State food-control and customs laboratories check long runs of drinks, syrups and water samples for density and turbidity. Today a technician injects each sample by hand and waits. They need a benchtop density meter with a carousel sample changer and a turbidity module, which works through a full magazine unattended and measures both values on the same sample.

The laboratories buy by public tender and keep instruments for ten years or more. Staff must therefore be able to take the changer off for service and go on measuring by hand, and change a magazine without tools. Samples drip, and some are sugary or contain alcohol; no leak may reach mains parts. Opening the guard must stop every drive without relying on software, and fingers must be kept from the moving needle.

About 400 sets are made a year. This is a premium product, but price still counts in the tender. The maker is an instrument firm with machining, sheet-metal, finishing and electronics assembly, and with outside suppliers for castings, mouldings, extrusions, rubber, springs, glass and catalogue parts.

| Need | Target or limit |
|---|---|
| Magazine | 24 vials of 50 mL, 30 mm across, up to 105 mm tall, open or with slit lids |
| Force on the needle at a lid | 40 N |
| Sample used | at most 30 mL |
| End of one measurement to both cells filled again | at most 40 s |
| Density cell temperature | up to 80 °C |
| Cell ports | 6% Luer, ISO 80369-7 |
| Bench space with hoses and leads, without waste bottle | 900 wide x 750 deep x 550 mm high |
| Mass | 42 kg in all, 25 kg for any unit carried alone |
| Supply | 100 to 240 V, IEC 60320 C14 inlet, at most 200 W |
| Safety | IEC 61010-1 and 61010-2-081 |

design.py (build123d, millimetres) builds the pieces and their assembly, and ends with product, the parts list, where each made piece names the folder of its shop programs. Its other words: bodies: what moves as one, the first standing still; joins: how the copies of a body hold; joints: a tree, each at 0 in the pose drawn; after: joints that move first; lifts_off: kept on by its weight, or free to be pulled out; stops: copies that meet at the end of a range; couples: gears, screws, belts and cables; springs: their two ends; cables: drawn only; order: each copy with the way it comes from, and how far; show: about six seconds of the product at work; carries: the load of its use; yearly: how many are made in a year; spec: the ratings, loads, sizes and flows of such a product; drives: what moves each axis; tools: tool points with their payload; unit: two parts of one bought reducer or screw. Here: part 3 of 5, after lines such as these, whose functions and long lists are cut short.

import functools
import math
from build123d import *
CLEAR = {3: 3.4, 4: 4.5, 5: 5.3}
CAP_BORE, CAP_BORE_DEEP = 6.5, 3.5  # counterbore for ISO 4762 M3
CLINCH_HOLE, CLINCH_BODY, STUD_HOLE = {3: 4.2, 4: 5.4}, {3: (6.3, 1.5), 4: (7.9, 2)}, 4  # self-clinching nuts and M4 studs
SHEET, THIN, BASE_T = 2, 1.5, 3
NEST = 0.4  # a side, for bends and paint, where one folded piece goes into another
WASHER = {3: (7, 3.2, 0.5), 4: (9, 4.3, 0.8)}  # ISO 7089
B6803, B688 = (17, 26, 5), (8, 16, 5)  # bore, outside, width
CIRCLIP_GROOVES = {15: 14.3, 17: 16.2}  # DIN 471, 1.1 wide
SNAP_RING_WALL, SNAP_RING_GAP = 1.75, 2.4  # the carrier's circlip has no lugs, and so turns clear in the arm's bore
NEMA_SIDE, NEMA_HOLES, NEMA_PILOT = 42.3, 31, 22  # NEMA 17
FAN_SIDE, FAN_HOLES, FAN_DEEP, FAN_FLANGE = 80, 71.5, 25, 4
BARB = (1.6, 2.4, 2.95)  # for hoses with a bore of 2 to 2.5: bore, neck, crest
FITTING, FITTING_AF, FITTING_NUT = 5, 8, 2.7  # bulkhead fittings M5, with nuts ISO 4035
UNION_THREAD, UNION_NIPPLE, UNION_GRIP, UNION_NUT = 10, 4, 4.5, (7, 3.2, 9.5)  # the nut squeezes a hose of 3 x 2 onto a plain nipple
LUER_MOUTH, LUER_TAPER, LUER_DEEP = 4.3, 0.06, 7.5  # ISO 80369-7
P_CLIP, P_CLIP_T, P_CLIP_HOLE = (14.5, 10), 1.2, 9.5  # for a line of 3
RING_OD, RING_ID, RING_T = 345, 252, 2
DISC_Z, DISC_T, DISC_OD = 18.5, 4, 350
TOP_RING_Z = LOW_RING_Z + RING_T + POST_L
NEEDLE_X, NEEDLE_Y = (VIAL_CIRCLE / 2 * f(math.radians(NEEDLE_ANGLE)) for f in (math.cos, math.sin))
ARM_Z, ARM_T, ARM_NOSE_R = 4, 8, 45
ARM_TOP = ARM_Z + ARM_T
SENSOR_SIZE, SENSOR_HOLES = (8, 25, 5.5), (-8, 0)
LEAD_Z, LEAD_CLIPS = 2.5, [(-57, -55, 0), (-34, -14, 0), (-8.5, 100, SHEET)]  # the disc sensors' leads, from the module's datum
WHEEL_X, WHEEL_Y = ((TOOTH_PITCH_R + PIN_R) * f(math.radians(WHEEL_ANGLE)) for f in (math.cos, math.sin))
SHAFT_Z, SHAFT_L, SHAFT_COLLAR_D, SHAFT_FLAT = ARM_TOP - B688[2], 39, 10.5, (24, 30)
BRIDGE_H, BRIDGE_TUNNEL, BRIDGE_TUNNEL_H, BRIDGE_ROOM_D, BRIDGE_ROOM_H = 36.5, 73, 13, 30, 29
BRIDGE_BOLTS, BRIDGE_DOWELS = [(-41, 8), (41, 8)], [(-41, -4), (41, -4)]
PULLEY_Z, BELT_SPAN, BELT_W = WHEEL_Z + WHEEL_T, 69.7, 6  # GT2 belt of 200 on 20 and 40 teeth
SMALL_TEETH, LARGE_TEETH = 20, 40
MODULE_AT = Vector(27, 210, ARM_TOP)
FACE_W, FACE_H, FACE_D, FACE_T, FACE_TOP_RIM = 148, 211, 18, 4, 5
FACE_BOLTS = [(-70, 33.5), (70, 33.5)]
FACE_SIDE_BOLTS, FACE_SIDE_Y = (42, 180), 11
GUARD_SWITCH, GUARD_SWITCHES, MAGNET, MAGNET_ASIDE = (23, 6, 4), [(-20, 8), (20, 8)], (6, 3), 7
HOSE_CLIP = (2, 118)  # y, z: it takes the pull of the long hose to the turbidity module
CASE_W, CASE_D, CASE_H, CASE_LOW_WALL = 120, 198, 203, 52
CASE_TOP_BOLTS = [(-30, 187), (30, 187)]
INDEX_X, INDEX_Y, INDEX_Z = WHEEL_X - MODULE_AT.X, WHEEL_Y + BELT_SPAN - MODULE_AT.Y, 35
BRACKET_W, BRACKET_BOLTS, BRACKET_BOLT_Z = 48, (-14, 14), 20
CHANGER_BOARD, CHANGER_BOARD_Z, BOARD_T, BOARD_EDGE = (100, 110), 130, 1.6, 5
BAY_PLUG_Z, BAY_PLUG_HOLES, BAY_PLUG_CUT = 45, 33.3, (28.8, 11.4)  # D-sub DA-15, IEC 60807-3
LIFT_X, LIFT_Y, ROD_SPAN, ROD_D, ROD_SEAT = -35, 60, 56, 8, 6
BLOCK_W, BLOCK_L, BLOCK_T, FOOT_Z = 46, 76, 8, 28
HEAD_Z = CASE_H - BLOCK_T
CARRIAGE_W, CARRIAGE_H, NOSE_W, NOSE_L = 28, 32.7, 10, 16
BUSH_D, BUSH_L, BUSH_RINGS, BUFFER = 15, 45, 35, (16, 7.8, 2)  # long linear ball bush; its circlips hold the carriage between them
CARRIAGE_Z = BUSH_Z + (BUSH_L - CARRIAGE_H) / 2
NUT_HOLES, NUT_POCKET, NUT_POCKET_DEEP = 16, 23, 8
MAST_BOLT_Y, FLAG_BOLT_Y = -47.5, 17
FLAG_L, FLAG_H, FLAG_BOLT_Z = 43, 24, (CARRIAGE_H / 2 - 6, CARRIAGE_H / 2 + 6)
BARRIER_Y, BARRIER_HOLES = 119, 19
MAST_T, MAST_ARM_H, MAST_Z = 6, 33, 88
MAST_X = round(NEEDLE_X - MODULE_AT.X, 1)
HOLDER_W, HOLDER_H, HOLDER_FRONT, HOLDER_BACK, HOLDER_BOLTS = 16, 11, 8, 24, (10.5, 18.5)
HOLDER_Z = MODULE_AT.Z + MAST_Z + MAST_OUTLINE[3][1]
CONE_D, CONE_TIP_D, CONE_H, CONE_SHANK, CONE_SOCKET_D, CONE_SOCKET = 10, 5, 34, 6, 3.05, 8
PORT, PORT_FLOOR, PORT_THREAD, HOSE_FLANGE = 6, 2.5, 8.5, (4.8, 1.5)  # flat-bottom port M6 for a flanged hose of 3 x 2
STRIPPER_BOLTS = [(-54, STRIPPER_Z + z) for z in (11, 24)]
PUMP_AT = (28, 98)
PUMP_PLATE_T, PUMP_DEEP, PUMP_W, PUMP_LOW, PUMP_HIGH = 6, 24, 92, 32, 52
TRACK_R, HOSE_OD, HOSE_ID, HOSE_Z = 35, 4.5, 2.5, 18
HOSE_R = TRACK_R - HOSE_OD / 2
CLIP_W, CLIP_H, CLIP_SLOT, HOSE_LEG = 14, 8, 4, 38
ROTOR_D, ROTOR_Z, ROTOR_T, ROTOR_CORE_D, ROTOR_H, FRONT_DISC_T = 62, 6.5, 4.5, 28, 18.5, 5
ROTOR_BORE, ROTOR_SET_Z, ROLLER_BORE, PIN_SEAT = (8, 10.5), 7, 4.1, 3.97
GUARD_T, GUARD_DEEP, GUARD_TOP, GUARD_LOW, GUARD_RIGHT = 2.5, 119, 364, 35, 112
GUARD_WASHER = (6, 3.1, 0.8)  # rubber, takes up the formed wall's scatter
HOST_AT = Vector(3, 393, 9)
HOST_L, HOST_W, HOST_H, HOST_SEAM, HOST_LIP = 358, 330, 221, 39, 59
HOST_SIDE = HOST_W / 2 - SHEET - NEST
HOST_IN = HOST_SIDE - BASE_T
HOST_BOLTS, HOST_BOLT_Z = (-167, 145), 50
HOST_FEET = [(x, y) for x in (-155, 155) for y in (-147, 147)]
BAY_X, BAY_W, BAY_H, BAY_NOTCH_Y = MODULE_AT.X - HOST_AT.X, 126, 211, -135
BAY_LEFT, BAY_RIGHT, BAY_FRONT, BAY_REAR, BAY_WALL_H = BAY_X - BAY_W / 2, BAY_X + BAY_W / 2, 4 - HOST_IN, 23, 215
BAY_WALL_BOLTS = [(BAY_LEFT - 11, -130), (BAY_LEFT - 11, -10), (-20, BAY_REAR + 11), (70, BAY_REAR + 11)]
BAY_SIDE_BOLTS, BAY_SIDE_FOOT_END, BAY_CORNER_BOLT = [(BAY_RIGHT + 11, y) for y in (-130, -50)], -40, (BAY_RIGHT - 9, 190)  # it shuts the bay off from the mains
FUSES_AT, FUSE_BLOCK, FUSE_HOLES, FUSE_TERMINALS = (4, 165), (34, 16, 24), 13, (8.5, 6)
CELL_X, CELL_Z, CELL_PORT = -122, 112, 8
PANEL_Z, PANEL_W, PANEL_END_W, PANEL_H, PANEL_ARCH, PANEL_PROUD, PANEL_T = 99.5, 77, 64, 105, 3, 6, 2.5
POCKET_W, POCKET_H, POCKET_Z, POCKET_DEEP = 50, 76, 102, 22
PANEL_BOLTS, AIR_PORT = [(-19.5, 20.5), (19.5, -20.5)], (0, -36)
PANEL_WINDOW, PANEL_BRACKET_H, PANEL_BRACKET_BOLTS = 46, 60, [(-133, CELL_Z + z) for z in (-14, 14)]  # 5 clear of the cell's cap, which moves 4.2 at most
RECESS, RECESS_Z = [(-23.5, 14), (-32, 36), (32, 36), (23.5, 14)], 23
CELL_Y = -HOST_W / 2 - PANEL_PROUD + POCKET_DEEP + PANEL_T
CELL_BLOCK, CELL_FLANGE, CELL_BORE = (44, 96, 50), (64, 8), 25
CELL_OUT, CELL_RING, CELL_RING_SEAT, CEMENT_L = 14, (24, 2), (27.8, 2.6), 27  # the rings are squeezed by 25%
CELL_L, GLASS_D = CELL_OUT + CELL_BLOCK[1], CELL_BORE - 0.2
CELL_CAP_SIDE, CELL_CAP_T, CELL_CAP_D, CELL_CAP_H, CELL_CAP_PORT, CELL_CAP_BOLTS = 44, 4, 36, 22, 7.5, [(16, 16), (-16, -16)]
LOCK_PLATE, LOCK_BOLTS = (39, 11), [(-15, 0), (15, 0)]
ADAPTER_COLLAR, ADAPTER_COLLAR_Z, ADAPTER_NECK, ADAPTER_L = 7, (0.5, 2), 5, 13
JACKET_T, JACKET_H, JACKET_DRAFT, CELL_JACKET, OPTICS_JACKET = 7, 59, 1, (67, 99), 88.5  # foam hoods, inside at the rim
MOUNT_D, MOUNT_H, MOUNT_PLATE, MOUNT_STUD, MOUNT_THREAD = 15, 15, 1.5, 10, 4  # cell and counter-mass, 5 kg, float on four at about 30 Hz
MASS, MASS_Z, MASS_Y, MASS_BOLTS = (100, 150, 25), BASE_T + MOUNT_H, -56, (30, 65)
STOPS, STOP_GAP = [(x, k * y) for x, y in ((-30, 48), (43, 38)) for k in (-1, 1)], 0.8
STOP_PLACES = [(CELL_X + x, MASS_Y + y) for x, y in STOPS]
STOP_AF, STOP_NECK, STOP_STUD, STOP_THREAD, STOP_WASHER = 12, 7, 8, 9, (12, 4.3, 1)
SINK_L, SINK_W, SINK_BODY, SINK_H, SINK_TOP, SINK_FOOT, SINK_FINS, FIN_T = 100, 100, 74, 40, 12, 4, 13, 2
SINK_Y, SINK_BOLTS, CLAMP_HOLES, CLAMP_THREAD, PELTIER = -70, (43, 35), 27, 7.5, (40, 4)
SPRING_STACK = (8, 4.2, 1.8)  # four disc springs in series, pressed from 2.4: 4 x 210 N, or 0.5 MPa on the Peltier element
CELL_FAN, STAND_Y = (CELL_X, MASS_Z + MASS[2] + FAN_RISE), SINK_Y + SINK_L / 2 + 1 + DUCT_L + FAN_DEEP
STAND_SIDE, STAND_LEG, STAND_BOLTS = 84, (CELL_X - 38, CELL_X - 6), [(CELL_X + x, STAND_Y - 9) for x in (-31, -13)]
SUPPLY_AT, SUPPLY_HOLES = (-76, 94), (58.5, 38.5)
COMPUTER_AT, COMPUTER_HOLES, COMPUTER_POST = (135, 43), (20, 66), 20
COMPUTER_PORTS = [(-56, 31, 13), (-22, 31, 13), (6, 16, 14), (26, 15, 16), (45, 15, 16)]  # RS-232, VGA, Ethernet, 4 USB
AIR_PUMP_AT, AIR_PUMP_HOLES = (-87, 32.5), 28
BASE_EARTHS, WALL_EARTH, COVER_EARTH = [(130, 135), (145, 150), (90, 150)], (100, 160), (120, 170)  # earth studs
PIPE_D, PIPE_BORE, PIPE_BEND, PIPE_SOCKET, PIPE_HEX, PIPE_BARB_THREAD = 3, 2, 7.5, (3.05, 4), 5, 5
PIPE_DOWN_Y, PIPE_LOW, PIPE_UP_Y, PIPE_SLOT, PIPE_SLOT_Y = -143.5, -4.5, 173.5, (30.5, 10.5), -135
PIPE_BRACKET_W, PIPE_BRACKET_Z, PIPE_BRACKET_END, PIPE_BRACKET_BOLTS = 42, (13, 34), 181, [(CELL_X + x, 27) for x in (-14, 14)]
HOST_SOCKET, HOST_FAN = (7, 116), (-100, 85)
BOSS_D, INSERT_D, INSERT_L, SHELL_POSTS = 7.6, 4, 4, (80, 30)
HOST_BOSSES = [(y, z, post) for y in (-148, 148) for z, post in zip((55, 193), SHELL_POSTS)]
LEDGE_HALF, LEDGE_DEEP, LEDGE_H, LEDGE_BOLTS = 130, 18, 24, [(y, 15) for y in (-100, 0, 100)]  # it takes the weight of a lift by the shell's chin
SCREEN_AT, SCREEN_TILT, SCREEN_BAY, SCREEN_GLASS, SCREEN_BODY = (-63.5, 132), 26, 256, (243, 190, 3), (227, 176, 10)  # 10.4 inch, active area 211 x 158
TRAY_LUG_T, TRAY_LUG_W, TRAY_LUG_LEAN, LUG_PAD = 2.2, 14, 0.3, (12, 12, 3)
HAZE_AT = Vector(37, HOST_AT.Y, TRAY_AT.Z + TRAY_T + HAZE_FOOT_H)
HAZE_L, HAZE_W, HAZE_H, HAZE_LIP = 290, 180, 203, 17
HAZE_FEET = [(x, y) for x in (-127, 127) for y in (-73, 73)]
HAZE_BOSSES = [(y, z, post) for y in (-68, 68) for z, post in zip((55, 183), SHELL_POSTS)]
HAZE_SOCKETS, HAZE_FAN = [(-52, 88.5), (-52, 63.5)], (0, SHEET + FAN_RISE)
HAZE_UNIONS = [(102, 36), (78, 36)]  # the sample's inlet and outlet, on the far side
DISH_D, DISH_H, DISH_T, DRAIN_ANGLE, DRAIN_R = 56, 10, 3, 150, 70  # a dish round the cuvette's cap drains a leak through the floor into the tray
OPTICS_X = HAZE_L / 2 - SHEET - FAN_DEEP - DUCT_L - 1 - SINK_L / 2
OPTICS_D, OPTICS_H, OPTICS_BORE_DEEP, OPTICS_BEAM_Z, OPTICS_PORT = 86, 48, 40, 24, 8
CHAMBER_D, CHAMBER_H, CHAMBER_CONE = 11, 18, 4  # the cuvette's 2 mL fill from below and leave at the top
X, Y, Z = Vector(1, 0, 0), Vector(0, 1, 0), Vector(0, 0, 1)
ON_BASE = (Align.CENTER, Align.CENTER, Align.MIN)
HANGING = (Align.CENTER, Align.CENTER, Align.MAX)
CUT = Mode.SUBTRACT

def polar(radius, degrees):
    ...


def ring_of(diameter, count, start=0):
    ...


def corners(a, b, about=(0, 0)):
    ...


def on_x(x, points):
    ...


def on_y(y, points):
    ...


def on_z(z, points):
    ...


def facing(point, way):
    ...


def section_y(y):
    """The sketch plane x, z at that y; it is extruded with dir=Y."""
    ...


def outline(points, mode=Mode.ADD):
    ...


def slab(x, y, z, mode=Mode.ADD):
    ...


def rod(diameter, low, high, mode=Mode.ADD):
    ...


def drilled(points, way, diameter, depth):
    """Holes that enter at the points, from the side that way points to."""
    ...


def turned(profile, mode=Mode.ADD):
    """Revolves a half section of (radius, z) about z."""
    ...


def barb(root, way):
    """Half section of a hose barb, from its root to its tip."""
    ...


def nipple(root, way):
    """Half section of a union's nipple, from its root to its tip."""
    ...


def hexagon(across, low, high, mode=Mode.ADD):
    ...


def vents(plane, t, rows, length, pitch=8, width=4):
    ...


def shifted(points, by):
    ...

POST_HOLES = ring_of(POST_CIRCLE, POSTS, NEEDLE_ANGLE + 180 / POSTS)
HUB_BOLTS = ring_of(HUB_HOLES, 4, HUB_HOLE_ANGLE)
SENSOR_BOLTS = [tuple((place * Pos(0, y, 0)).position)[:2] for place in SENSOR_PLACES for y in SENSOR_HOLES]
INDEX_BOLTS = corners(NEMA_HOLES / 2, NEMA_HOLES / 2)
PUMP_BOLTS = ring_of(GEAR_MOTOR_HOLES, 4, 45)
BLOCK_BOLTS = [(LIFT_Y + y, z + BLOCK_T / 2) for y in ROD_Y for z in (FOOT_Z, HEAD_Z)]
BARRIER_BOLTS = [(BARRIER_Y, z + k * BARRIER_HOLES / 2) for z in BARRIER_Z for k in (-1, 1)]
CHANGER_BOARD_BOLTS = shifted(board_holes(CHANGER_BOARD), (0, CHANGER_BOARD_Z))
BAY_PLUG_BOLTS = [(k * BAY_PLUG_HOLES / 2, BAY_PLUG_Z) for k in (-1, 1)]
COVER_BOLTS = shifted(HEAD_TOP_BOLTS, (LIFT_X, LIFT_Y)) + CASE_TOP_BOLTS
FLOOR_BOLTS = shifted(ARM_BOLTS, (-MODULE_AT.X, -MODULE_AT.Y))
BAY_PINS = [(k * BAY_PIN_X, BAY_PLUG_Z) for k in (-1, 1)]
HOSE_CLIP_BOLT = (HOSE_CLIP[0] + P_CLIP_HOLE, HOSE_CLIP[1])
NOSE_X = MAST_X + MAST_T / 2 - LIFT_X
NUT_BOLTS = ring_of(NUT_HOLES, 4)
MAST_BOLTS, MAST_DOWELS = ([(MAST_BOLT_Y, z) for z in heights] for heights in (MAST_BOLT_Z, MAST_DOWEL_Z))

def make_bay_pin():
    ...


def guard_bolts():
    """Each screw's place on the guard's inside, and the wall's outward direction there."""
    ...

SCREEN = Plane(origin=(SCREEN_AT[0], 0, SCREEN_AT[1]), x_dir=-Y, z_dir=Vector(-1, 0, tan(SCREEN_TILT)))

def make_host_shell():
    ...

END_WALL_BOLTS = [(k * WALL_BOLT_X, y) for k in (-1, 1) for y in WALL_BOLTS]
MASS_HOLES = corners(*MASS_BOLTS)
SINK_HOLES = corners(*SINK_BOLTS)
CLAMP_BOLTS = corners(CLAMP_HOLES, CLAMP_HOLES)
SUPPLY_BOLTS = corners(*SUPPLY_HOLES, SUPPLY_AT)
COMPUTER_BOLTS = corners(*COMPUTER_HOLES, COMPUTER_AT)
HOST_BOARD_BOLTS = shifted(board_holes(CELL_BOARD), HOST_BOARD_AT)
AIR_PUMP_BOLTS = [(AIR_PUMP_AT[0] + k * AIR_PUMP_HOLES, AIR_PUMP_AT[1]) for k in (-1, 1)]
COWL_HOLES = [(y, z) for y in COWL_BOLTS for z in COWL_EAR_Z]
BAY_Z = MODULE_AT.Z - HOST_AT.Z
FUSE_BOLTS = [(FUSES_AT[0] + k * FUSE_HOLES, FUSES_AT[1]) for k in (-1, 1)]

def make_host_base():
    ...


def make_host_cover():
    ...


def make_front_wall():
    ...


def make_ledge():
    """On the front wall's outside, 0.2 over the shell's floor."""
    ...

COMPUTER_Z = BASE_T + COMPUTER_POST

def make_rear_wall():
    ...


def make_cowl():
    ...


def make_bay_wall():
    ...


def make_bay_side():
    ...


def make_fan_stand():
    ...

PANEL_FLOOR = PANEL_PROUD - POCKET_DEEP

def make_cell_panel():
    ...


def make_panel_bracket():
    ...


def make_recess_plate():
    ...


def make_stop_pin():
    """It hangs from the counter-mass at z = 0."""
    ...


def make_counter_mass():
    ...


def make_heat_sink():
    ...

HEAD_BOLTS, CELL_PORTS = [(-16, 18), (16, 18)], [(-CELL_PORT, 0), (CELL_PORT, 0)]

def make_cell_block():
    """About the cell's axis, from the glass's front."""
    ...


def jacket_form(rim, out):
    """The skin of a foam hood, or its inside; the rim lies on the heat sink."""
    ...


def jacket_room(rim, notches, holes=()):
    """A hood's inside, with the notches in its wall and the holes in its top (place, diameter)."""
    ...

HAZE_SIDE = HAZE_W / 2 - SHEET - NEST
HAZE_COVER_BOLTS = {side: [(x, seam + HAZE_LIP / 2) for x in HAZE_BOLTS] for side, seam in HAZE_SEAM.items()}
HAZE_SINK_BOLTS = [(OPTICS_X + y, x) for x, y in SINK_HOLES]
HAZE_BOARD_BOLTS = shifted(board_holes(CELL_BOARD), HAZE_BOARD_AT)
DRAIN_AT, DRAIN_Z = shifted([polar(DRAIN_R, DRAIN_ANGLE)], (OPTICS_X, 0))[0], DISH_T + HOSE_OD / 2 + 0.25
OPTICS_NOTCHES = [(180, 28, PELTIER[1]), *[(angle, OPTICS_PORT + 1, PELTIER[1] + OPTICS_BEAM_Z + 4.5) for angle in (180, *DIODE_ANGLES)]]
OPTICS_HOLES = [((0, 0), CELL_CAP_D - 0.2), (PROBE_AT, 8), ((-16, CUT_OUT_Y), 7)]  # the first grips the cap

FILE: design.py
def make_optics_jacket():
    skin, room = jacket_form(OPTICS_JACKET, JACKET_T), jacket_room(OPTICS_JACKET, OPTICS_NOTCHES, OPTICS_HOLES)
    with BuildPart() as jacket:
        add(skin)
        add(room, mode=CUT)
    return jacket.part


def make_drip_dish():
    r, bore = DISH_D / 2, CELL_CAP_D / 2 + 0.05
    with BuildPart() as dish:
        turned([(bore, 0), (r, 0), (r, DISH_H), (r - DISH_T, DISH_H), (r - DISH_T, DISH_T), (bore, DISH_T)])
        drilled([(r, 0, DRAIN_Z)], X, HOSE_OD, DISH_T + 1)  # the drain hose is glued in
    return dish.part


# ================================================================ bought parts
def sleeve(outside, inside, long):
    with BuildPart() as part:
        rod(outside, 0, long)
        if inside:
            rod(inside, 0, long, CUT)
    return part.part


def make_screw(standard, d, long):
    r, tip = d / 2, [(0, -long), (0.38 * d, -long), (d / 2, 0.12 * d - long)]
    with BuildPart() as screw:
        if standard == "ISO4762":
            head = {3: 2.75, 4: 3.5}[d]
            turned(tip + [(r, 0), (head, 0), (head, 0.9 * d), (head - 0.1 * d, d), (0, d)])
            hexagon({3: 2.5, 4: 3}[d], 0.45 * d, d, CUT)
        elif standard == "ISO7380":
            with BuildSketch(Plane.XZ):
                with BuildLine():
                    Polyline((0.38 * d, 0.55 * d), (0, 0.55 * d), *tip, (r, 0), (0.95 * d, 0), (0.95 * d, 0.08 * d))
                    ThreePointArc((0.95 * d, 0.08 * d), (0.7 * d, 0.37 * d), (0.38 * d, 0.55 * d))
                make_face()
            revolve(axis=Axis.Z)
            hexagon({3: 2, 4: 2.5}[d], 0.2 * d, d, CUT)
        elif standard == "ISO10642":
            turned(tip + [(r, -0.62 * d), (1.12 * d, 0), (0, 0)])
            hexagon({3: 2, 4: 2.5}[d], -0.44 * d, 0, CUT)
        else:
            turned(tip + [(r, 0), (0, 0)])
            hexagon(d / 2, -0.5 * d, 0, CUT)
    return screw.part


def make_nut(d, across, high):
    with BuildPart() as nut:
        hexagon(across, 0, high)
        rod(d, 0, high, CUT)
    return nut.part


def make_standoff(long, male):
    with BuildPart() as standoff:
        hexagon(5.5, 0, long)
        rod(3, long - 7, long, CUT)
        if male:
            rod(3, -male, 0)
        else:
            rod(3, 0, 7, CUT)
    return standoff.part


def make_lock_nut():
    with BuildPart() as nut:
        hexagon(7, 0, 3.2)
        turned([(0, 3.2), (3.3, 3.2), (2.8, 5), (0, 5)])
        rod(4, 0, 5, CUT)
    return nut.part


def make_clinch_nut(d):
    with BuildPart() as nut:
        rod(CLINCH_BODY[d][0], 0, CLINCH_BODY[d][1])
        rod(CLINCH_HOLE[d], -0.9, 0)
        rod(d, -0.9, CLINCH_BODY[d][1], CUT)
    return nut.part


def make_lead_clip():
    with BuildPart() as clip:
        slab((-6, 6), (-5, 5), (0, 4.8))
        slab((-3.5, 3.5), (-5, 5), (LEAD_Z - 1.2, LEAD_Z + 1.2), CUT)
        slab((-0.6, 0.6), (-5, 5), (LEAD_Z, 4.8), CUT)
    return clip.part


def make_insert():
    with BuildPart() as insert:
        rod(INSERT_D, -INSERT_L, 0)
        rod(3, -INSERT_L, 0, CUT)
    return insert.part


def make_inner_ring(size):
    bore, outside, wide = size
    with BuildPart() as ring:
        rod(bore + 0.32 * (outside - bore), 0, wide)
        rod(bore + 0.5 * (outside - bore), 0.3 * wide, 0.7 * wide)
        rod(bore, 0, wide, CUT)
    return ring.part


def make_outer_ring(size):
    bore, outside, wide = size
    with BuildPart() as ring:
        rod(outside, 0, wide)
        rod(bore + 0.38 * (outside - bore), 0, wide, CUT)
        rod(bore + 0.5 * (outside - bore) + 0.06, 0.3 * wide - 0.03, 0.7 * wide + 0.03, CUT)
    return ring.part

def make_circlip(shaft):
    r, back = CIRCLIP_GROOVES[shaft] / 2, 0.1 * shaft + 0.5
    with BuildPart() as clip:
        with BuildSketch():
            Circle(r + back)
            with Locations((-2.7, -r - 1.2), (2.7, -r - 1.2)):
                Circle(1.5)
                Circle(0.75, mode=CUT)
            Circle(r, mode=CUT)
            Rectangle(2.4, shaft, align=(Align.CENTER, Align.MAX), mode=CUT)
        extrude(amount=1)
    return clip.part


def make_snap_ring(shaft):
    r = CIRCLIP_GROOVES[shaft] / 2
    with BuildPart() as ring:
        with BuildSketch():
            Circle(r + SNAP_RING_WALL)
            Circle(r, mode=CUT)
            Rectangle(SNAP_RING_GAP, shaft, align=(Align.CENTER, Align.MAX), mode=CUT)
        extrude(amount=1)
    return ring.part


def make_ball_bush():
    with BuildPart() as bush:
        rod(BUSH_D, 0, BUSH_L)
        chamfer(bush.edges().filter_by(GeomType.CIRCLE), 0.3)
        for z in ((BUSH_L - BUSH_RINGS) / 2, (BUSH_L + BUSH_RINGS) / 2 - 1.1):
            rod(BUSH_D + 1, z, z + 1.1, CUT)
            rod(CIRCLIP_GROOVES[BUSH_D], z, z + 1.1)
        rod(ROD_D + 0.04, 0, BUSH_L, CUT)
    return bush.part


def make_o_ring(bore, cord):
    with BuildPart() as ring:
        Torus((bore + cord) / 2, cord / 2)
    return ring.part


def make_guard_switch():
    with BuildPart() as switch:
        Box(*GUARD_SWITCH, align=HANGING)
    return switch.part


def make_stepper_case(long, shaft):
    with BuildPart() as case:
        for low, high, corner in ((-8, 0, 4.5), (9 - long, -8, 6), (-long, 9 - long, 4.5)):
            with BuildSketch(Plane.XY.offset(low)) as square:
                Rectangle(NEMA_SIDE, NEMA_SIDE)
                chamfer(square.vertices(), corner)
            extrude(amount=high - low)
        rod(NEMA_PILOT, 0, 2)
        rod(shaft + 0.2, -7, 2, CUT)
        drilled(on_z(0, INDEX_BOLTS), Z, 3, 4.5)
        slab((-8, 8), (-NEMA_SIDE / 2 - 5, -NEMA_SIDE / 2), (2 - long, 8 - long))  # socket for the leads
    return case.part


def make_flatted_shaft(d, low, high, flat):
    with BuildPart() as shaft:
        rod(d, low, high)
        slab((flat, d), (-d, d), (high - 15, high), CUT)
    return shaft.part


SCREW_L = HEAD_Z + B688[2] - FOOT_Z - 0.5


def make_lead_screw():
    with BuildPart() as screw:
        turned([(0, -6.8), (4, -6.8), (4, SCREW_L - 0.5), (3.5, SCREW_L), (0, SCREW_L)])
    return screw.part


def make_lead_nut():
    with BuildPart() as nut:
        rod(10.2, -10, 5)
        rod(22, 0, 3.5)
        rod(8.1, -10, 5, CUT)
        drilled(on_z(3.5, NUT_BOLTS), Z, 3.5, 3.5)
    return nut.part


def make_gear_motor():
    with BuildPart() as motor:
        turned([(0, -98.5), (5.7, -98.5), (5.7, -96.5), (16.9, -96.5), (17.9, -95.5), (17.9, -40), (17.5, -39.5), (18, -39), (18, -0.4), (17.6, 0),
                (11, 0), (11, 2.5), (4.1, 2.5), (4.1, -7.2), (0, -7.2)])
        drilled(on_z(0, PUMP_BOLTS), Z, 3, 7)
        for x in (-12, 12):
            slab((x - 0.25, x + 0.25), (-1.6, 1.6), (-102.5, -96.5))
    return motor.part


def pulley_radius(teeth):
    return teeth / math.pi - 0.254


def make_pulley(teeth, bore, hub, flange, screw):
    with BuildPart() as pulley:
        with BuildSketch(Plane.XY.offset(8)):
            Circle(pulley_radius(teeth))
            with PolarLocations(pulley_radius(teeth) - 0.15, teeth):
                Circle(0.6, mode=CUT)
        extrude(amount=7)
        rod(hub, 0, 7)
        rod(flange, 7, 8)
        rod(flange, 15, 16)
        rod(bore, 0, 16, CUT)
        drilled([(hub / 2, 0, 3.5)], X, screw, hub / 2)
    return pulley.part


def make_belt():
    large, small = pulley_radius(LARGE_TEETH), pulley_radius(SMALL_TEETH)
    lean = math.degrees(math.asin((large - small) / BELT_SPAN))
    with BuildPart() as belt:
        with BuildSketch():
            for back, mode in ((0.63, Mode.ADD), (0, CUT)):
                a, b = polar(large + back, lean), shifted([polar(small + back, lean)], (0, BELT_SPAN))[0]
                with BuildLine():
                    Line(a, b)
                    ThreePointArc(b, (0, BELT_SPAN + small + back), (-b[0], b[1]))
                    Line((-b[0], b[1]), (-a[0], a[1]))
                    ThreePointArc((-a[0], a[1]), (0, -large - back), a)
                make_face(mode=mode)
            with Locations(*[(side * (a[0] + (b[0] - a[0]) * k / 35), a[1] + (b[1] - a[1]) * k / 35) for side in (-1, 1) for k in range(4, 32)]):
                Circle(0.55)
        extrude(amount=BELT_W / 2, both=True)
    return belt.part


def make_flat_sensor():
    with BuildPart() as sensor:
        Box(*SENSOR_SIZE, align=ON_BASE)
        drilled(on_z(0, [(0, y) for y in SENSOR_HOLES]), -Z, 3, 4.8)
    return sensor.part


def make_light_barrier():
    """On its wall at x = 0, with the slot open toward -y."""
    with BuildPart() as barrier:
        slab((0, 4.5), (-5, 5), (-13, 13))
        slab((0, 15), (-15, 3), (-3.5, 3.5))
        slab((5.75, 10.75), (-15, -3), (-4, 4), CUT)
        drilled(on_x(0, [(0, k * BARRIER_HOLES / 2) for k in (-1, 1)]), -X, 3, 4.5)
    return barrier.part


def make_bay_connector(male):
    with BuildPart() as connector:
        slab((-19.6, 19.6), (-6.3, 6.3), (0, 1))
        slab((-13.75, 13.75), (-5.35, 5.35), (-8, 0))
        if male:
            slab((-13.1, 13.1), (-4.7, 4.7), (1, 6.9))
            slab((-12.6, 12.6), (-4.2, 4.2), (1, 6.9), CUT)
        else:
            slab((-12.3, 12.3), (-3.95, 3.95), (1, 6.9))
            chamfer(connector.faces().sort_by(Axis.Z)[-1].edges(), 0.6)
        with Locations(*[(k * BAY_PLUG_HOLES / 2, 0, 0) for k in (-1, 1)]):
            Cylinder(2.5, 3.8, align=ON_BASE)
            Cylinder(1.5, 3.8, align=ON_BASE, mode=CUT)
    return connector.part


def make_pump_hose():
    with BuildPart() as hose:
        with BuildLine() as path:
            Line((-HOSE_R, -HOSE_LEG), (-HOSE_R, 0))
            ThreePointArc((-HOSE_R, 0), (0, HOSE_R), (HOSE_R, 0))
            Line((HOSE_R, 0), (HOSE_R, -HOSE_LEG))
        with BuildSketch(Plane(origin=(-HOSE_R, -HOSE_LEG), z_dir=Y)):
            Circle(HOSE_OD / 2)
            Circle(HOSE_ID / 2, mode=CUT)
        sweep(path=path.line)
    return hose.part


def make_hose_end():
    (flange, thick), top = HOSE_FLANGE, CONE_H + 2 - PORT_FLOOR
    with BuildPart() as end:
        turned([(1, 0), (flange / 2, 0), (flange / 2, thick), (1.5, thick), (1.5, top), (1, top)])
    return end.part


def make_hose_coupler():
    with BuildPart() as coupler:
        turned([*barb(-2, -1)[::-1], (3, -2), (3, 0), *barb(0, 1)])
    return coupler.part


AIR_THREAD, UNION_HEX = 7, 3
UNION_OUT = UNION_HEX + UNION_GRIP + 0.5


def make_air_fitting():
    with BuildPart() as fitting:
        turned([*barb(-AIR_THREAD, -1)[::-1], (FITTING / 2, -AIR_THREAD), (FITTING / 2, UNION_HEX), *barb(UNION_HEX, 1)])
        hexagon(FITTING_AF, 0, UNION_HEX)
        rod(BARB[0], 0, UNION_HEX, CUT)
    return fitting.part


def make_bulkhead_union():
    with BuildPart() as union:
        turned([*nipple(-UNION_THREAD, -1)[::-1], (FITTING / 2, -UNION_THREAD), (FITTING / 2, UNION_OUT), *nipple(UNION_OUT, 1)])
        hexagon(FITTING_AF, 0, UNION_HEX)
        rod(BARB[0], 0, UNION_HEX, CUT)
    return union.part


def make_union_nut():
    """Its fitting's thread ends at z = 0."""
    across, bore, long = UNION_NUT
    with BuildPart() as nut:
        hexagon(across, -UNION_GRIP, long - UNION_GRIP)
        rod(FITTING, -UNION_GRIP, 0.5, CUT)
        rod(bore, 0, long, CUT)
    return nut.part


def make_p_clip():
    """Screwed shut; its line runs along y."""
    (long, wide), r = P_CLIP, PIPE_D / 2
    with BuildPart() as clip:
        with BuildSketch(section_y(-wide / 2)):
            Rectangle(long, 2 * P_CLIP_T, align=Align.MIN)
            with Locations((0, r + P_CLIP_T)):
                Circle(r + P_CLIP_T)
                Circle(r, mode=CUT)
        extrude(amount=wide, dir=Y)
        drilled([(P_CLIP_HOLE, 0, 0)], -Z, 4.4, 2 * P_CLIP_T)
    return clip.part


def make_lug_pad():
    with BuildPart() as pad:
        Box(*LUG_PAD, align=ON_BASE)
    return pad.part


def on_luer(z, tight=0):
    return (LUER_MOUTH + LUER_TAPER * z + tight) / 2, z


def make_luer_adapter():
    (low, high), collar, neck, tip = ADAPTER_COLLAR_Z, ADAPTER_COLLAR / 2, ADAPTER_NECK / 2, 1 - LUER_DEEP
    with BuildPart() as adapter:
        turned([(1, tip), on_luer(tip, 0.04), on_luer(low, 0.04), (collar, low), (collar, high), (neck, high), (neck, ADAPTER_L), (1.5, ADAPTER_L), (1.5, 5), (1, 5)])
    return adapter.part


def glass_body(long):
    """A glass cell along -z, with two Luer ports in its end."""
    rod(GLASS_D, -long, 0)
    with Locations(*CELL_PORTS):
        Cone(on_luer(-LUER_DEEP)[0], LUER_MOUTH / 2, LUER_DEEP, align=HANGING, mode=CUT)
    drilled(on_z(0, CELL_PORTS), Z, 2, 10)


PIEZO, PIEZO_Z, PIEZO_LEADS, WELL_Y, WELL_L = (2, 0.5, 6), -17, [(-5, 6), (5, 6)], -4, 70


def make_density_cell():
    with BuildPart() as cell:
        glass_body(CELL_L)
        rod(CELL_BORE - 3.2, 2 - CELL_L, -10, CUT)
        with Locations((0, WELL_Y, -CELL_L)):  # the thermometer's well lies beside the U-tube
            Cylinder(1.8, WELL_L + 1, align=ON_BASE)
        drilled([(0, WELL_Y, -CELL_L)], -Z, 2.1, WELL_L)
        drilled(on_z(-CELL_L, PIEZO_LEADS), -Z, 0.6, 2)
        with BuildLine(Plane.XZ) as path:
            Line((-CELL_PORT, -10), (-CELL_PORT, -85))
            ThreePointArc((-CELL_PORT, -85), (0, -85 - CELL_PORT), (CELL_PORT, -85))
            Line((CELL_PORT, -85), (CELL_PORT, -10))
        with BuildSketch(Plane(origin=(-CELL_PORT, 0, -10))):
            Circle(1.5)
            Circle(1, mode=CUT)
        sweep(path=path.line)
    return cell.part


def make_piezo():
    with BuildPart() as piezo:
        Box(*PIEZO, align=(Align.CENTER, Align.MIN, Align.CENTER))
    return piezo.part


def make_turbidity_cell():
    r, beam = CHAMBER_D / 2, OPTICS_BEAM_Z - OPTICS_H - CELL_OUT
    low, high = beam - CHAMBER_H / 2, beam + CHAMBER_H / 2
    with BuildPart() as cell:
        glass_body(OPTICS_BORE_DEEP + CELL_OUT)
        turned([(0, low - CHAMBER_CONE), (1.5, low - CHAMBER_CONE), (r, low), (r, high), (1.5, high + CHAMBER_CONE), (0, high + CHAMBER_CONE)], CUT)
        for side, z in ((-1, low - CHAMBER_CONE + 1), (1, high + CHAMBER_CONE - 1)):  # inlet to the lowest place, outlet from the highest
            drilled([(side * CELL_PORT, 0, 0)], Z, 2, 1 - z)
            drilled([(0, 0, z)], -X * side, 1.8, CELL_PORT)
    return cell.part


def make_cell_head():
    with BuildPart() as head:
        slab((-22, 22), (0, 6), (-25, 24))
        slab((-10, 10), (6, 14), (-6, 6))
        drilled(on_y(6, HEAD_BOLTS), Y, CLEAR[3], 6)
    return head.part


def make_mount_plate(stud):
    with BuildPart() as plate:
        rod(MOUNT_D - 0.6, 0, MOUNT_PLATE)
        if stud:
            turned([(0, 0), (2, 0), (2, MOUNT_PLATE + stud - 0.5), (1.5, MOUNT_PLATE + stud), (0, MOUNT_PLATE + stud)])
        else:
            rod(6.2, 0, MOUNT_THREAD + 1)
            rod(4, 0, MOUNT_THREAD, CUT)
    return plate.part


def make_mount_rubber():
    with BuildPart() as rubber:
        rod(MOUNT_D, MOUNT_PLATE, MOUNT_H - MOUNT_PLATE)
        rod(6.2, 0, MOUNT_THREAD + 1, CUT)
    return rubber.part


def make_fuse_block():
    wide, deep, high = FUSE_BLOCK
    with BuildPart() as block:
        slab((-wide / 2, wide / 2), (0, deep), (-high / 2, high / 2))
        for x in (-FUSE_TERMINALS[0], FUSE_TERMINALS[0]):
            slab((x - 2, x + 2), (2.5, deep - 2.5), (high / 2, high / 2 + 4))
        drilled(on_y(0, [(-FUSE_HOLES, 0), (FUSE_HOLES, 0)]), -Y, 3, 5)
    return block.part


def make_peltier():
    with BuildPart() as element:
        Box(PELTIER[0], PELTIER[0], PELTIER[1], align=ON_BASE)
    return element.part


def make_cut_out():
    with BuildPart() as cut_out:
        Box(20, 8, 4, align=ON_BASE)
        fillet(cut_out.edges().filter_by(Axis.X), 1)
    return cut_out.part


def make_fan():
    with BuildPart() as fan:
        with BuildSketch():
            RectangleRounded(FAN_SIDE, FAN_SIDE, 4)
            Circle(38.2, mode=CUT)
        extrude(amount=FAN_DEEP)
        with BuildSketch(Plane.XY.offset(FAN_FLANGE)):  # open corners between the two flanges
            Rectangle(FAN_SIDE, FAN_SIDE)
            Circle(39.7, mode=CUT)
        extrude(amount=FAN_DEEP - 2 * FAN_FLANGE, mode=CUT)
        rod(35, 0, FAN_DEEP - 2)
        for turn in (45, 135):
            Box(78, 3, 3, align=ON_BASE, rotation=(0, 0, turn))
        with Locations(*[Rot(0, 0, k * 360 / 7) * Pos(26, 0, 13) * Rot(40, 0, 0) for k in range(7)]):
            Box(21, 20, 1)
        drilled(on_z(0, corners(FAN_HOLES / 2, FAN_HOLES / 2)), -Z, 4.3, FAN_DEEP)
    return fan.part


def make_supply():
    with BuildPart() as supply:
        slab((-79.5, 62.5), (-48.5, 48.5), (0, 30))
        slab((62.5, 79.5), (-48.5, 48.5), (0, 6))
        slab((65, 78), (-34, 34), (6, 18))
        drilled(on_z(18, [(71.5, 9.5 * k) for k in range(-3, 4)]), Z, 7, 3)
        drilled(on_z(0, corners(*SUPPLY_HOLES)), -Z, 3, 3)
        vents(Plane(origin=(-8, 0, 30)), 1, 10, 110)
    return supply.part


def make_inlet():
    with BuildPart() as inlet:
        slab((-15.5, 15.5), (-25.75, 25.75), (0, 3))
        slab((-13.6, 13.6), (-23.6, 23.6), (-24, 0))
        for side in (-1, 1):
            with BuildSketch(section_y(-6)):
                outline([(side * 13, -SHEET), (side * 14.3, -SHEET), (side * 13, -9)])
            extrude(amount=12, dir=Y)
        slab((-12, 12), (-21.5, -5.5), (-13, 3), CUT)
        for x, y in ((-7, -15), (0, -11), (7, -15)):
            slab((x - 1, x + 1), (y - 2, y + 2), (-13, 0))
            slab((x - 0.4, x + 0.4), (y - 2.4, y + 2.4), (-32, -24))
        slab((-10, 10), (-3.5, 4), (3, 4))
        slab((-9.5, 9.5), (8, 20), (3, 6.5))
    return inlet.part


def make_computer():
    edge = HOST_L / 2 - COMPUTER_AT[0]
    with BuildPart() as computer:
        slab((-40, edge - SHEET - 0.5), (-73, 73), (0, BOARD_T))
        drilled(on_z(BOARD_T, corners(*COMPUTER_HOLES)), Z, 3.2, BOARD_T)
        for y, wide, high in COMPUTER_PORTS:
            slab((edge - 18, edge), (y - wide / 2, y + wide / 2), (BOARD_T, BOARD_T + high))
            slab((edge - 8, edge), (y - wide / 2 + 2, y + wide / 2 - 2), (BOARD_T + 2.5, BOARD_T + high - 2.5), CUT)
        slab((-28, 12), (-25, 25), (BOARD_T, 6))
        for k in range(7):
            slab((-28, 12), (8 * k - 25, 8 * k - 23), (6, 18))
        for y in (-48, 45):
            slab((-38, -31), (y - 10, y + 10), (BOARD_T, 9))
    return computer.part


def make_air_pump():
    with BuildPart() as pump:
        slab((-33, 33), (-9, 9), (0, 5))
        slab((-22, 0), (-9, 9), (5, 30))
        with Locations(facing((0, 0, 17), X)):
            Cylinder(8.5, 22, align=ON_BASE)
        with Locations((-14, 0, 30)):
            Cylinder(BARB[2] / 2, 7, align=ON_BASE)
        drilled(on_z(0, [(-AIR_PUMP_HOLES, 0), (AIR_PUMP_HOLES, 0)]), -Z, 3, 5)
    return pump.part


def make_ring_terminal():
    with BuildPart() as terminal:
        rod(8, 0, 0.8)
        slab((-2, 2), (-9, 0), (0, 0.8))
        rod(4.3, 0, 0.8, CUT)
        with Locations(facing((0, -8, 2.2), -Y)):
            Cylinder(2.2, 10, align=ON_BASE)
    return terminal.part


def make_touch_screen():
    with BuildPart() as screen:
        with BuildSketch():
            RectangleRounded(*SCREEN_GLASS[:2], 5)
        extrude(amount=SCREEN_GLASS[2])
        Box(*SCREEN_BODY, align=HANGING)
    return screen.part


def make_foot(high):
    with BuildPart() as foot:
        turned([(2.15, 0), (10, 0), (8.5, 1.5 - high), (7.3, -high), (4.5, -high), (4.5, -4), (2.15, -4)])
    return foot.part


def make_stuck_foot(d, high):
    with BuildPart() as foot:
        Cone(0.42 * d, d / 2, high, align=HANGING)
    return foot.part


def make_bus_socket():
    with BuildPart() as socket:
        rod(12, -11, 8.5)
        hexagon(14, 0, 2.5)
        drilled(on_z(8.5, [(0, 0), *ring_of(5.5, 4, 45)]), Z, 1.1, 6)
    return socket.part


def make_plug_ring():
    with BuildPart() as ring:
        turned([(6, 0), (6.75, 0), (6.75, 8), (5, 8), (5, 7), (6, 7)])
    return ring.part


def make_plug_body(terminator):
    tail = [(6.3, 8.5), (6.6, 13), (4, 21), (4, 29), (4.5, 30), (4.5, 31), (3.5, 32), (0, 32)] if terminator else \
        [(6.3, 8.5), (5.5, 10), (5.5, 11), (6.2, 12.5), (5.5, 14), (6.2, 16), (6.2, 19), (4.5, 29), (0, 29)]
    with BuildPart() as body:
        turned([(0, 0), (5.9, 0), (5.9, 1), (4.9, 1), (4.9, 2.1), (5.3, 2.1), (6.5, 3.5), *tail])
    return body.part


def make_grommet(t):
    with BuildPart() as grommet:
        turned([(4, -t - 2), (5.8, -t - 2), (7, -t), (6, -t), (6, 0), (8, 0), (8, 2), (4, 2)])
    return grommet.part


# ================================================================ places
BENCH, MODULE, HOST, HAZE = Location(), Pos(MODULE_AT), Pos(HOST_AT), Pos(HAZE_AT)
GUARD = Pos(0, MODULE_AT.Y, 0)
FLIP = Rot(180, 0, 0)
WHEEL = Pos(WHEEL_X, WHEEL_Y, 0)
INDEX = MODULE * Pos(INDEX_X, INDEX_Y, INDEX_Z)
LIFT = MODULE * Pos(LIFT_X, LIFT_Y, 0)
CARRIAGE = LIFT * Pos(0, 0, CARRIAGE_Z)
HOLDER = Pos(MODULE_AT.X + MAST_X, NEEDLE_Y, HOLDER_Z)
PUMP = MODULE * Plane(origin=(PUMP_AT[0], 0, PUMP_AT[1]), x_dir=X, z_dir=-Y).location
HOST_FRONT, HOST_REAR = HOST * Pos(-HOST_L / 2, 0, 0), HOST * Pos(HOST_L / 2, 0, 0)
HAZE_FRONT, HAZE_REAR = HAZE * Pos(-HAZE_L / 2, 0, 0), HAZE * Pos(HAZE_L / 2, 0, 0)
TO_SIDE, TO_REAR = Plane(origin=(0, 0, 0), x_dir=X, z_dir=-Y).location, Plane.YZ.location
CELL = HOST * Pos(CELL_X, CELL_Y, CELL_Z)
PANEL = HOST * Pos(CELL_X, -HOST_W / 2, POCKET_Z) * TO_SIDE
HOST_SINK = HOST * Pos(CELL_X, SINK_Y, MASS_Z + MASS[2])
HAZE_SINK = HAZE * Pos(OPTICS_X, 0, SHEET)
SINKS = [HOST_SINK, HAZE_SINK * Rot(0, 0, -90)]
OPTICS = HAZE_SINK * Pos(0, 0, SINK_H + PELTIER[1])
GLASS = [CELL * TO_SIDE, OPTICS * Pos(0, 0, OPTICS_H + CELL_OUT) * Rot(0, 0, 90)]
CAPS = [at * Pos(0, 0, -CELL_OUT) for at in GLASS]
MOUNTS = [HOST * Pos(*at, BASE_T) for at in shifted(MASS_HOLES, (CELL_X, MASS_Y))]
FANS = [*[rear * Pos(-SHEET, *at) * Plane(origin=(0, 0, 0), x_dir=-Y, z_dir=-X).location for rear, at in ((HOST_REAR, HOST_FAN), (HAZE_REAR, HAZE_FAN))],
        HOST * Pos(on_y(STAND_Y, [CELL_FAN])[0]) * TO_SIDE]
RECESS_PLATE = HOST * Pos(CELL_X, THIN - HOST_IN, RECESS_Z) * TO_SIDE
AIR_FITTING = PANEL * Pos(AIR_PORT[0], AIR_PORT[1] + CELL_Z - POCKET_Z, PANEL_FLOOR)
PIPE_UNION, UNIONS = HOST * Pos(CELL_X, PIPE_UP_Y, PIPE_BRACKET_Z[0]), [HAZE * facing(at, Y) for at in on_y(HAZE_SIDE, HAZE_UNIONS)]
UNION_NUTS = [PIPE_UNION * Pos(0, 0, UNION_THREAD), *[at * Pos(0, 0, UNION_OUT) for at in UNIONS], *[at * FLIP * Pos(0, 0, UNION_THREAD) for at in UNIONS]]
ADAPTERS = [at * Pos(port) for at in GLASS for port in CELL_PORTS]
DISH = HAZE_SINK * Pos(0, 0, SINK_H + JACKET_H + JACKET_T) * Rot(0, 0, DRAIN_ANGLE)
CLIP = MODULE * Plane(origin=(FACE_W / 2, *HOSE_CLIP), x_dir=Y, z_dir=X).location
SEAT = MODULE * Pos(0, 0, FACE_H)
SOCKETS = [HOST_REAR * Pos(0, *HOST_SOCKET) * TO_REAR, *[HAZE_REAR * Pos(0, *at) * TO_REAR for at in HAZE_SOCKETS]]
BOSSES = [(front * Pos(-post, y, z) * TO_REAR, post) for front, bosses in ((HOST_FRONT, HOST_BOSSES), (HAZE_FRONT, HAZE_BOSSES)) for y, z, post in bosses]
HOST_CUT_OUT, SINK_CUT_OUT = (CELL_X, -52, CELL_Z + CELL_BLOCK[2] / 2), (SINK_W / 2 - 6.5, 0, SINK_FOOT)
CLINCH_H = 8
PULLEY_TOP = PULLEY_Z + 16
FRONT_DISC_Z = ROTOR_Z + ROTOR_H
NUT_Z = CARRIAGE_H - NUT_POCKET_DEEP

# Screws by their use: the piece, the frame, the way that the heads face, and the places under the heads.
SCREWS = {
    "posts": ("Cap screw M3x8", BENCH, Z, on_z(TOP_RING_Z + RING_T, POST_HOLES)),
    "spacers": ("Countersunk screw M3x10", BENCH, -Z, on_z(DISC_Z, POST_HOLES)),
    "hub": ("Countersunk screw M3x10", BENCH, -Z, on_z(DISC_Z, HUB_BOLTS)),
    "sensors": ("Countersunk screw M3x12", BENCH, -Z, on_z(ARM_Z, SENSOR_BOLTS)),
    "bridge": ("Countersunk screw M4x16", WHEEL, -Z, on_z(ARM_Z, BRIDGE_BOLTS)),
    "arm": ("Button screw M4x8", MODULE, Z, on_z(SHEET, FLOOR_BOLTS)),
    "large pulley": ("Set screw M4x5", WHEEL, X, [(B688[0] / 2 - 0.5 + 5, 0, PULLEY_TOP - 3.5)]),
    "small pulley": ("Set screw M3x5", INDEX, X, [(2 + 5, 0, PULLEY_TOP - 3.5 - INDEX_Z - MODULE_AT.Z)]),
    "index motor": ("Button screw M3x6", INDEX, -Z, on_z(-SHEET, INDEX_BOLTS)),
    "bracket": ("Button screw M4x8", MODULE, X, on_x(CASE_W / 2, [(INDEX_Y + y, BRACKET_BOLT_Z) for y in BRACKET_BOLTS])),
    "lift motor": ("Cap screw M3x8", LIFT, Z, on_z(FOOT_Z + BLOCK_T - CAP_BORE_DEEP, INDEX_BOLTS)),
    "lead nut": ("Cap screw M3x8", CARRIAGE, Z, on_z(NUT_Z + 3.5, NUT_BOLTS)),
    "mast": ("Cap screw M4x12", CARRIAGE, -X, on_x(NOSE_X - MAST_T, MAST_BOLTS)),
    "flag": ("Button screw M3x6", CARRIAGE, -X, on_x(-CARRIAGE_W / 2 - THIN, [(FLAG_BOLT_Y, z) for z in FLAG_BOLT_Z])),
    "holder": ("Cap screw M3x12", HOLDER, Z, on_z(HOLDER_H - CAP_BORE_DEEP, [(0, y) for y in HOLDER_BOLTS])),
    "cone": ("Set screw M3x5", HOLDER, -X, [(-CONE_SHANK / 2 + 0.02 - 5, 0, HOLDER_H / 2)]),
    "lift": ("Button screw M4x8", MODULE, -X, on_x(-CASE_W / 2, BLOCK_BOLTS)),
    "barriers": ("Button screw M3x6", MODULE, -X, on_x(-CASE_W / 2, BARRIER_BOLTS)),
    "changer board": ("Button screw M3x6", MODULE, -Y, on_y(CASE_D - CLINCH_H - BOARD_T, CHANGER_BOARD_BOLTS)),
    "bay plug": ("Cap screw M3x5", MODULE, -Y, on_y(CASE_D - SHEET, BAY_PLUG_BOLTS)),
    "module cover": ("Button screw M3x6", MODULE, Z, on_z(CASE_H + SHEET, COVER_BOLTS[:2])),
    "module cover, rear": ("Button screw M3x6", MODULE, Z, on_z(CASE_H + SHEET, CASE_TOP_BOLTS)),
    "face left": ("Countersunk screw M3x20", MODULE, -X, on_x(-FACE_W / 2, [(FACE_SIDE_Y, z) for z in FACE_SIDE_BOLTS])),
    **{f"face right, {where}": ("Countersunk screw M3x20", MODULE, X, [(FACE_W / 2, FACE_SIDE_Y, z)]) for where, z in zip(("low", "high"), FACE_SIDE_BOLTS)},
    "pump": ("Countersunk screw M3x16", PUMP, Z, on_z(PUMP_PLATE_T, PUMP_BOLTS)),
    "rotor": ("Set screw M3x10", PUMP, -Y, [(0, -3 - 10, ROTOR_Z + ROTOR_SET_Z)]),
    "rotor disc": ("Countersunk screw M4x12", PUMP, Z, [(0, 0, FRONT_DISC_Z + FRONT_DISC_T)]),
    "module": ("Cap screw M3x25", MODULE, -Y, on_y(0, FACE_BOLTS)),
    "stripper": ("Button screw, black M3x6", MODULE, -Y, on_y(-SHEET, STRIPPER_BOLTS)),
    "hose clip": ("Button screw M4x10", MODULE, X, on_x(FACE_W / 2 + 2 * P_CLIP_T + WASHER[4][2], [HOSE_CLIP_BOLT])),
    **{f"guard {k}": ("Button screw M3x8", GUARD, way, [at + way * (GUARD_T + GUARD_WASHER[2])]) for k, (at, way) in enumerate(guard_bolts())},
    "host feet": ("Button screw M4x10", HOST, -Z, on_z(-4, HOST_FEET)),
    "mounts": ("Button screw M4x6", HOST, -Z, on_z(0, shifted(MASS_HOLES, (CELL_X, MASS_Y)))),
    "stops": ("Button screw M4x8", HOST, -Z, on_z(-STOP_GAP - STOP_WASHER[2], STOP_PLACES)),
    "pipe bracket": ("Button screw M4x8", HOST, Y, on_y(HOST_SIDE + SHEET, PIPE_BRACKET_BOLTS)),
    "host sink": ("Button screw M4x8", HOST_SINK, Z, on_z(SINK_FOOT, SINK_HOLES)),

    "cell block": ("Cap screw M4x20", HOST_SINK, Z, on_z(SINK_H + PELTIER[1] + CELL_FLANGE[1] + SPRING_STACK[2], CLAMP_BOLTS)),
    "cell head": ("Cap screw M3x12", CELL, Y, on_y(CELL_L + 6, HEAD_BOLTS)),
    **{f"cell cap {k}": ("Cap screw M3x12", at, Z, on_z(CELL_CAP_T, CELL_CAP_BOLTS)) for k, at in enumerate(CAPS, 1)},
    **{f"lock plate {k}": ("Cap screw M3x8", at, Z, on_z(CELL_CAP_H + SHEET, LOCK_BOLTS)) for k, at in enumerate(CAPS, 1)},
    "cell panel": ("Cap screw M3x8", CELL, -Y, on_y(-PANEL_T - WASHER[3][2], PANEL_BOLTS)),
    "panel bracket": ("Button screw M4x8", HOST_FRONT, -X, on_x(0, PANEL_BRACKET_BOLTS)),
    "ledge": ("Button screw M4x8", HOST_FRONT, -X, on_x(-SHEET, LEDGE_BOLTS)),
    "fan stand": ("Button screw M4x8", HOST, -Z, on_z(0, STAND_BOLTS)),
    "cell fan": ("Button screw M4x12", HOST, Y, on_y(STAND_Y + SHEET, corners(FAN_HOLES / 2, FAN_HOLES / 2, CELL_FAN))),
    "supply": ("Button screw M3x5", HOST, -Z, on_z(0, SUPPLY_BOLTS)),  # they may enter it by 2 at most
    "air pump": ("Button screw M3x8", HOST, -Z, on_z(0, AIR_PUMP_BOLTS)),
    "computer posts": ("Button screw M3x6", HOST, -Z, on_z(0, COMPUTER_BOLTS)),
    "computer": ("Button screw M3x6", HOST, Z, on_z(COMPUTER_Z + BOARD_T, COMPUTER_BOLTS)),
    "host board": ("Button screw M3x6", HOST, Z, on_z(CLINCH_H + BOARD_T, HOST_BOARD_BOLTS)),
    "bay wall": ("Button screw M4x8", HOST, -Z, on_z(0, BAY_WALL_BOLTS)),
    "bay socket": ("Cap screw M3x5", HOST, Y, on_y(BAY_REAR + SHEET, shifted(BAY_PLUG_BOLTS, (BAY_X, BAY_Z)))),
    "bay pins": ("Button screw M4x8", HOST, Y, on_y(BAY_REAR + SHEET, shifted(BAY_PINS, (BAY_X, BAY_Z)))),
    "fuses": ("Button screw M3x6", HOST, -Y, on_y(BAY_REAR, FUSE_BOLTS)),
    "bay side": ("Button screw M4x8", HOST, -Z, on_z(0, BAY_SIDE_BOLTS)),
    "bay corner": ("Button screw M4x8", HOST, -Y, on_y(BAY_REAR, [BAY_CORNER_BOLT])),
    "front wall": ("Button screw M4x8", HOST, -Z, on_z(0, END_WALL_BOLTS[:3])),
    "rear wall": ("Button screw M4x8", HOST, -Z, on_z(0, END_WALL_BOLTS[3:])),
    "host fan": ("Button screw M4x12", HOST_REAR, X, on_x(0, corners(FAN_HOLES / 2, FAN_HOLES / 2, HOST_FAN))),
    "cowl": ("Button screw M4x8", HOST_REAR, X, on_x(THIN, shifted(COWL_HOLES, (HOST_FAN[0], 0)))),
    "host shell": ("Button screw M3x6", HOST_FRONT, X, on_x(SHEET, [b[:2] for b in HOST_BOSSES])),
    **{f"host cover, {end} {k}": ("Button screw M4x12", HOST, Y * k, [(x, k * (HOST_W / 2 + WASHER[4][2]), HOST_BOLT_Z)])
       for end, x in zip(("Front", "Rear"), HOST_BOLTS) for k in (-1, 1)},
    "haze feet": ("Button screw M4x8", HAZE, -Z, on_z(-4, HAZE_FEET)),
    "haze sink": ("Button screw M4x8", HAZE, Z, on_z(SHEET + SINK_FOOT, HAZE_SINK_BOLTS)),
    "optics": ("Cap screw M4x60", OPTICS, Z, on_z(OPTICS_H + SPRING_STACK[2], CLAMP_BOLTS)),
    "haze board": ("Button screw M3x6", HAZE, Z, on_z(CLINCH_H + BOARD_T, HAZE_BOARD_BOLTS)),
    "haze fan": ("Button screw M4x12", HAZE_REAR, X, on_x(0, corners(FAN_HOLES / 2, FAN_HOLES / 2, HAZE_FAN))),
    "haze shell": ("Button screw M3x6", HAZE_FRONT, X, on_x(SHEET, [b[:2] for b in HAZE_BOSSES])),
    **{f"haze cover {k}": ("Button screw M4x8", HAZE, Y * k, on_y(k * (HAZE_W / 2 + WASHER[4][2]), HAZE_COVER_BOLTS[k])) for k in (-1, 1)},
}
# Screws that end in sheet thinner than their diameter go into clinch nuts: the sheet, and how far its back lies under the head.
CLINCHED = {
    "bracket": ("Motor bracket-1", 2 * SHEET),
    "module cover, rear": ("Module chassis-1", 2 * SHEET),
    **{use: (sheet, (FACE_W - CASE_W) / 2 + SHEET)
       for use, sheet in (("face left", "Module chassis-1"), ("face right, low", "Module chassis-1"), ("face right, high", "Module cover-1"))},
    **{f"guard {k}": ("Guard frame-1", GUARD_WASHER[2] + GUARD_T + SHEET) for k in range(len(guard_bolts()))},
    "host feet": ("Host base-1", 4 + BASE_T),
    "pipe bracket": ("Host base-1", SHEET + BASE_T),
    **{f"{wall.lower()} wall": (f"{wall} wall-1", BASE_T + SHEET) for wall in ("Bay", "Front", "Rear")},
    "cowl": ("Rear wall-1", THIN + SHEET),
    **{f"host cover, {end} {k}": (f"{end} wall-1", WASHER[4][2] + BASE_T + 2 * (SHEET + NEST)) for end in ("Front", "Rear") for k in (-1, 1)},
    "haze feet": ("Haze base-1", 4 + SHEET),
    "haze sink": ("Haze base-1", SINK_FOOT + SHEET),
    **{f"haze cover {k}": ("Haze base-1", WASHER[4][2] + 2 * SHEET + NEST) for k in (-1, 1)},
    "cell panel": ("Panel bracket-1", WASHER[3][2] + PANEL_T + SHEET),
    "panel bracket": ("Panel bracket-1", 2 * SHEET),
    "ledge": ("Front wall-1", 2 * SHEET),
    "fan stand": ("Fan stand-1", BASE_T + SHEET),
    "bay side": ("Bay side-1", BASE_T + SHEET),
    "bay corner": ("Bay side-1", 2 * SHEET),
}
COVER_SCREWS, GUARD_SCREWS = ([use for use in SCREWS if use.startswith(kinds)] for kinds in (("host cover", "haze cover"), "guard"))
# Earth studs, on faces that are masked from the paint: the sheet, the place on its outside with z inward and the lead leaving toward -y, and its thickness.
EARTHS = [*[("Host base-1", HOST * Pos(at) * Rot(0, 0, -90), BASE_T) for at in BASE_EARTHS],
          ("Rear wall-1", HOST_REAR * Plane(origin=(0, *WALL_EARTH), x_dir=-Y, z_dir=-X).location, SHEET),
          ("Host cover-1", HOST * Pos(on_y(HOST_W / 2, [COVER_EARTH])[0]) * TO_SIDE, SHEET)]
STANDARDS = {"Cap": "ISO4762", "Button": "ISO7380", "Countersunk": "ISO10642", "Set": "ISO4026"}


def screws(piece):
    """All copies of one screw, in the order of their uses."""
    screw = make_screw(STANDARDS[piece.split()[0]], *map(int, piece.split("M")[-1].split("x")))
    return [frame * facing(at, way) * screw for name, frame, way, places in SCREWS.values() if name == piece for at in places]


def thread_of(use):
    return int(SCREWS[use][0].split("M")[-1].split("x")[0])


def behind(use, grip):
    """The places of a use's nuts, so far under the heads."""
    frame, way, places = SCREWS[use][1:]
    return [frame * facing(Vector(at) - way * grip, -way) for at in places]


def clinch_nuts(d):
    return copies(make_clinch_nut(d), [at for use, (sheet, grip) in CLINCHED.items() if thread_of(use) == d for at in behind(use, grip)])


def copies(piece, places):
    return [place * piece for place in places]


if __name__ == "__main__":
    wheel_bearings = [WHEEL * Pos(0, 0, SHAFT_Z), WHEEL * Pos(0, 0, ARM_TOP + BRIDGE_ROOM_H), LIFT * Pos(0, 0, HEAD_Z)]
    assembly = Compound(children=[
        HOST * make_host_base(),  # Host base-1
        HOST * make_host_cover(),  # Host cover-1
        HOST_FRONT * Rot(0, 0, 180) * make_front_wall(),  # Front wall-1
        HOST_REAR * make_rear_wall(),  # Rear wall-1
        HOST_REAR * Pos(0, HOST_FAN[0], 0) * make_cowl(),  # Cowl-1
        HOST * make_bay_wall(),  # Bay wall-1
        HOST * make_bay_side(),  # Bay side-1
        *copies(make_bay_pin(), [HOST * Pos(at) * TO_SIDE for at in on_y(BAY_REAR, shifted(BAY_PINS, (BAY_X, BAY_Z)))]),  # Bay pin
        HOST * Pos(on_y(BAY_REAR + SHEET, [FUSES_AT])[0]) * make_fuse_block(),  # Fuse block-1
        HOST_FRONT * make_ledge(),  # Lifting ledge-1
        HOST * make_panel_bracket(),  # Panel bracket-1
        HOST * make_fan_stand(),  # Fan stand-1
        HOST_FRONT * make_host_shell(),  # Host shell-1
        HOST_FRONT * SCREEN.location * make_touch_screen(),  # Touch screen-1
        PANEL * make_cell_panel(),  # Cell panel-1
        RECESS_PLATE * make_recess_plate(),  # Recess plate-1
        *copies(make_foot(HOST_AT.Z), [HOST * Pos(at) for at in HOST_FEET]),  # Host foot
        *copies(make_mount_plate(0), MOUNTS),  # Mount foot
        *copies(make_mount_rubber(), MOUNTS),  # Mount rubber
        *copies(make_mount_plate(MOUNT_STUD), [at * Pos(0, 0, MOUNT_H - MOUNT_PLATE) for at in MOUNTS]),  # Mount stud
        HOST * Pos(CELL_X, MASS_Y, MASS_Z) * make_counter_mass(),  # Counter-mass-1
        *copies(make_stop_pin(), [HOST * Pos(*at, MASS_Z) * FLIP for at in STOP_PLACES]),  # Stop pin
        *copies(sleeve(*STOP_WASHER), behind("stops", 0)),  # Stop washer
        *copies(make_heat_sink(), SINKS),  # Heat sink
        *copies(make_peltier(), [sink * Pos(0, 0, SINK_H) for sink in SINKS]),  # Peltier element
        *copies(sleeve(*SPRING_STACK), behind("cell block", 0) + behind("optics", 0)),  # Disc springs
        CELL * make_cell_block(),  # Cell block-1
        GLASS[0] * make_density_cell(),  # Density cell-1
        *copies(make_piezo(), [GLASS[0] * Pos(k * CELL_PORT, 1.5, PIEZO_Z) for k in (-1, 1)]),  # Cell piezo
        GLASS[0] * Pos(0, WELL_Y, -CELL_L) * sleeve(2.05, 0, WELL_L),  # Cell probe-1
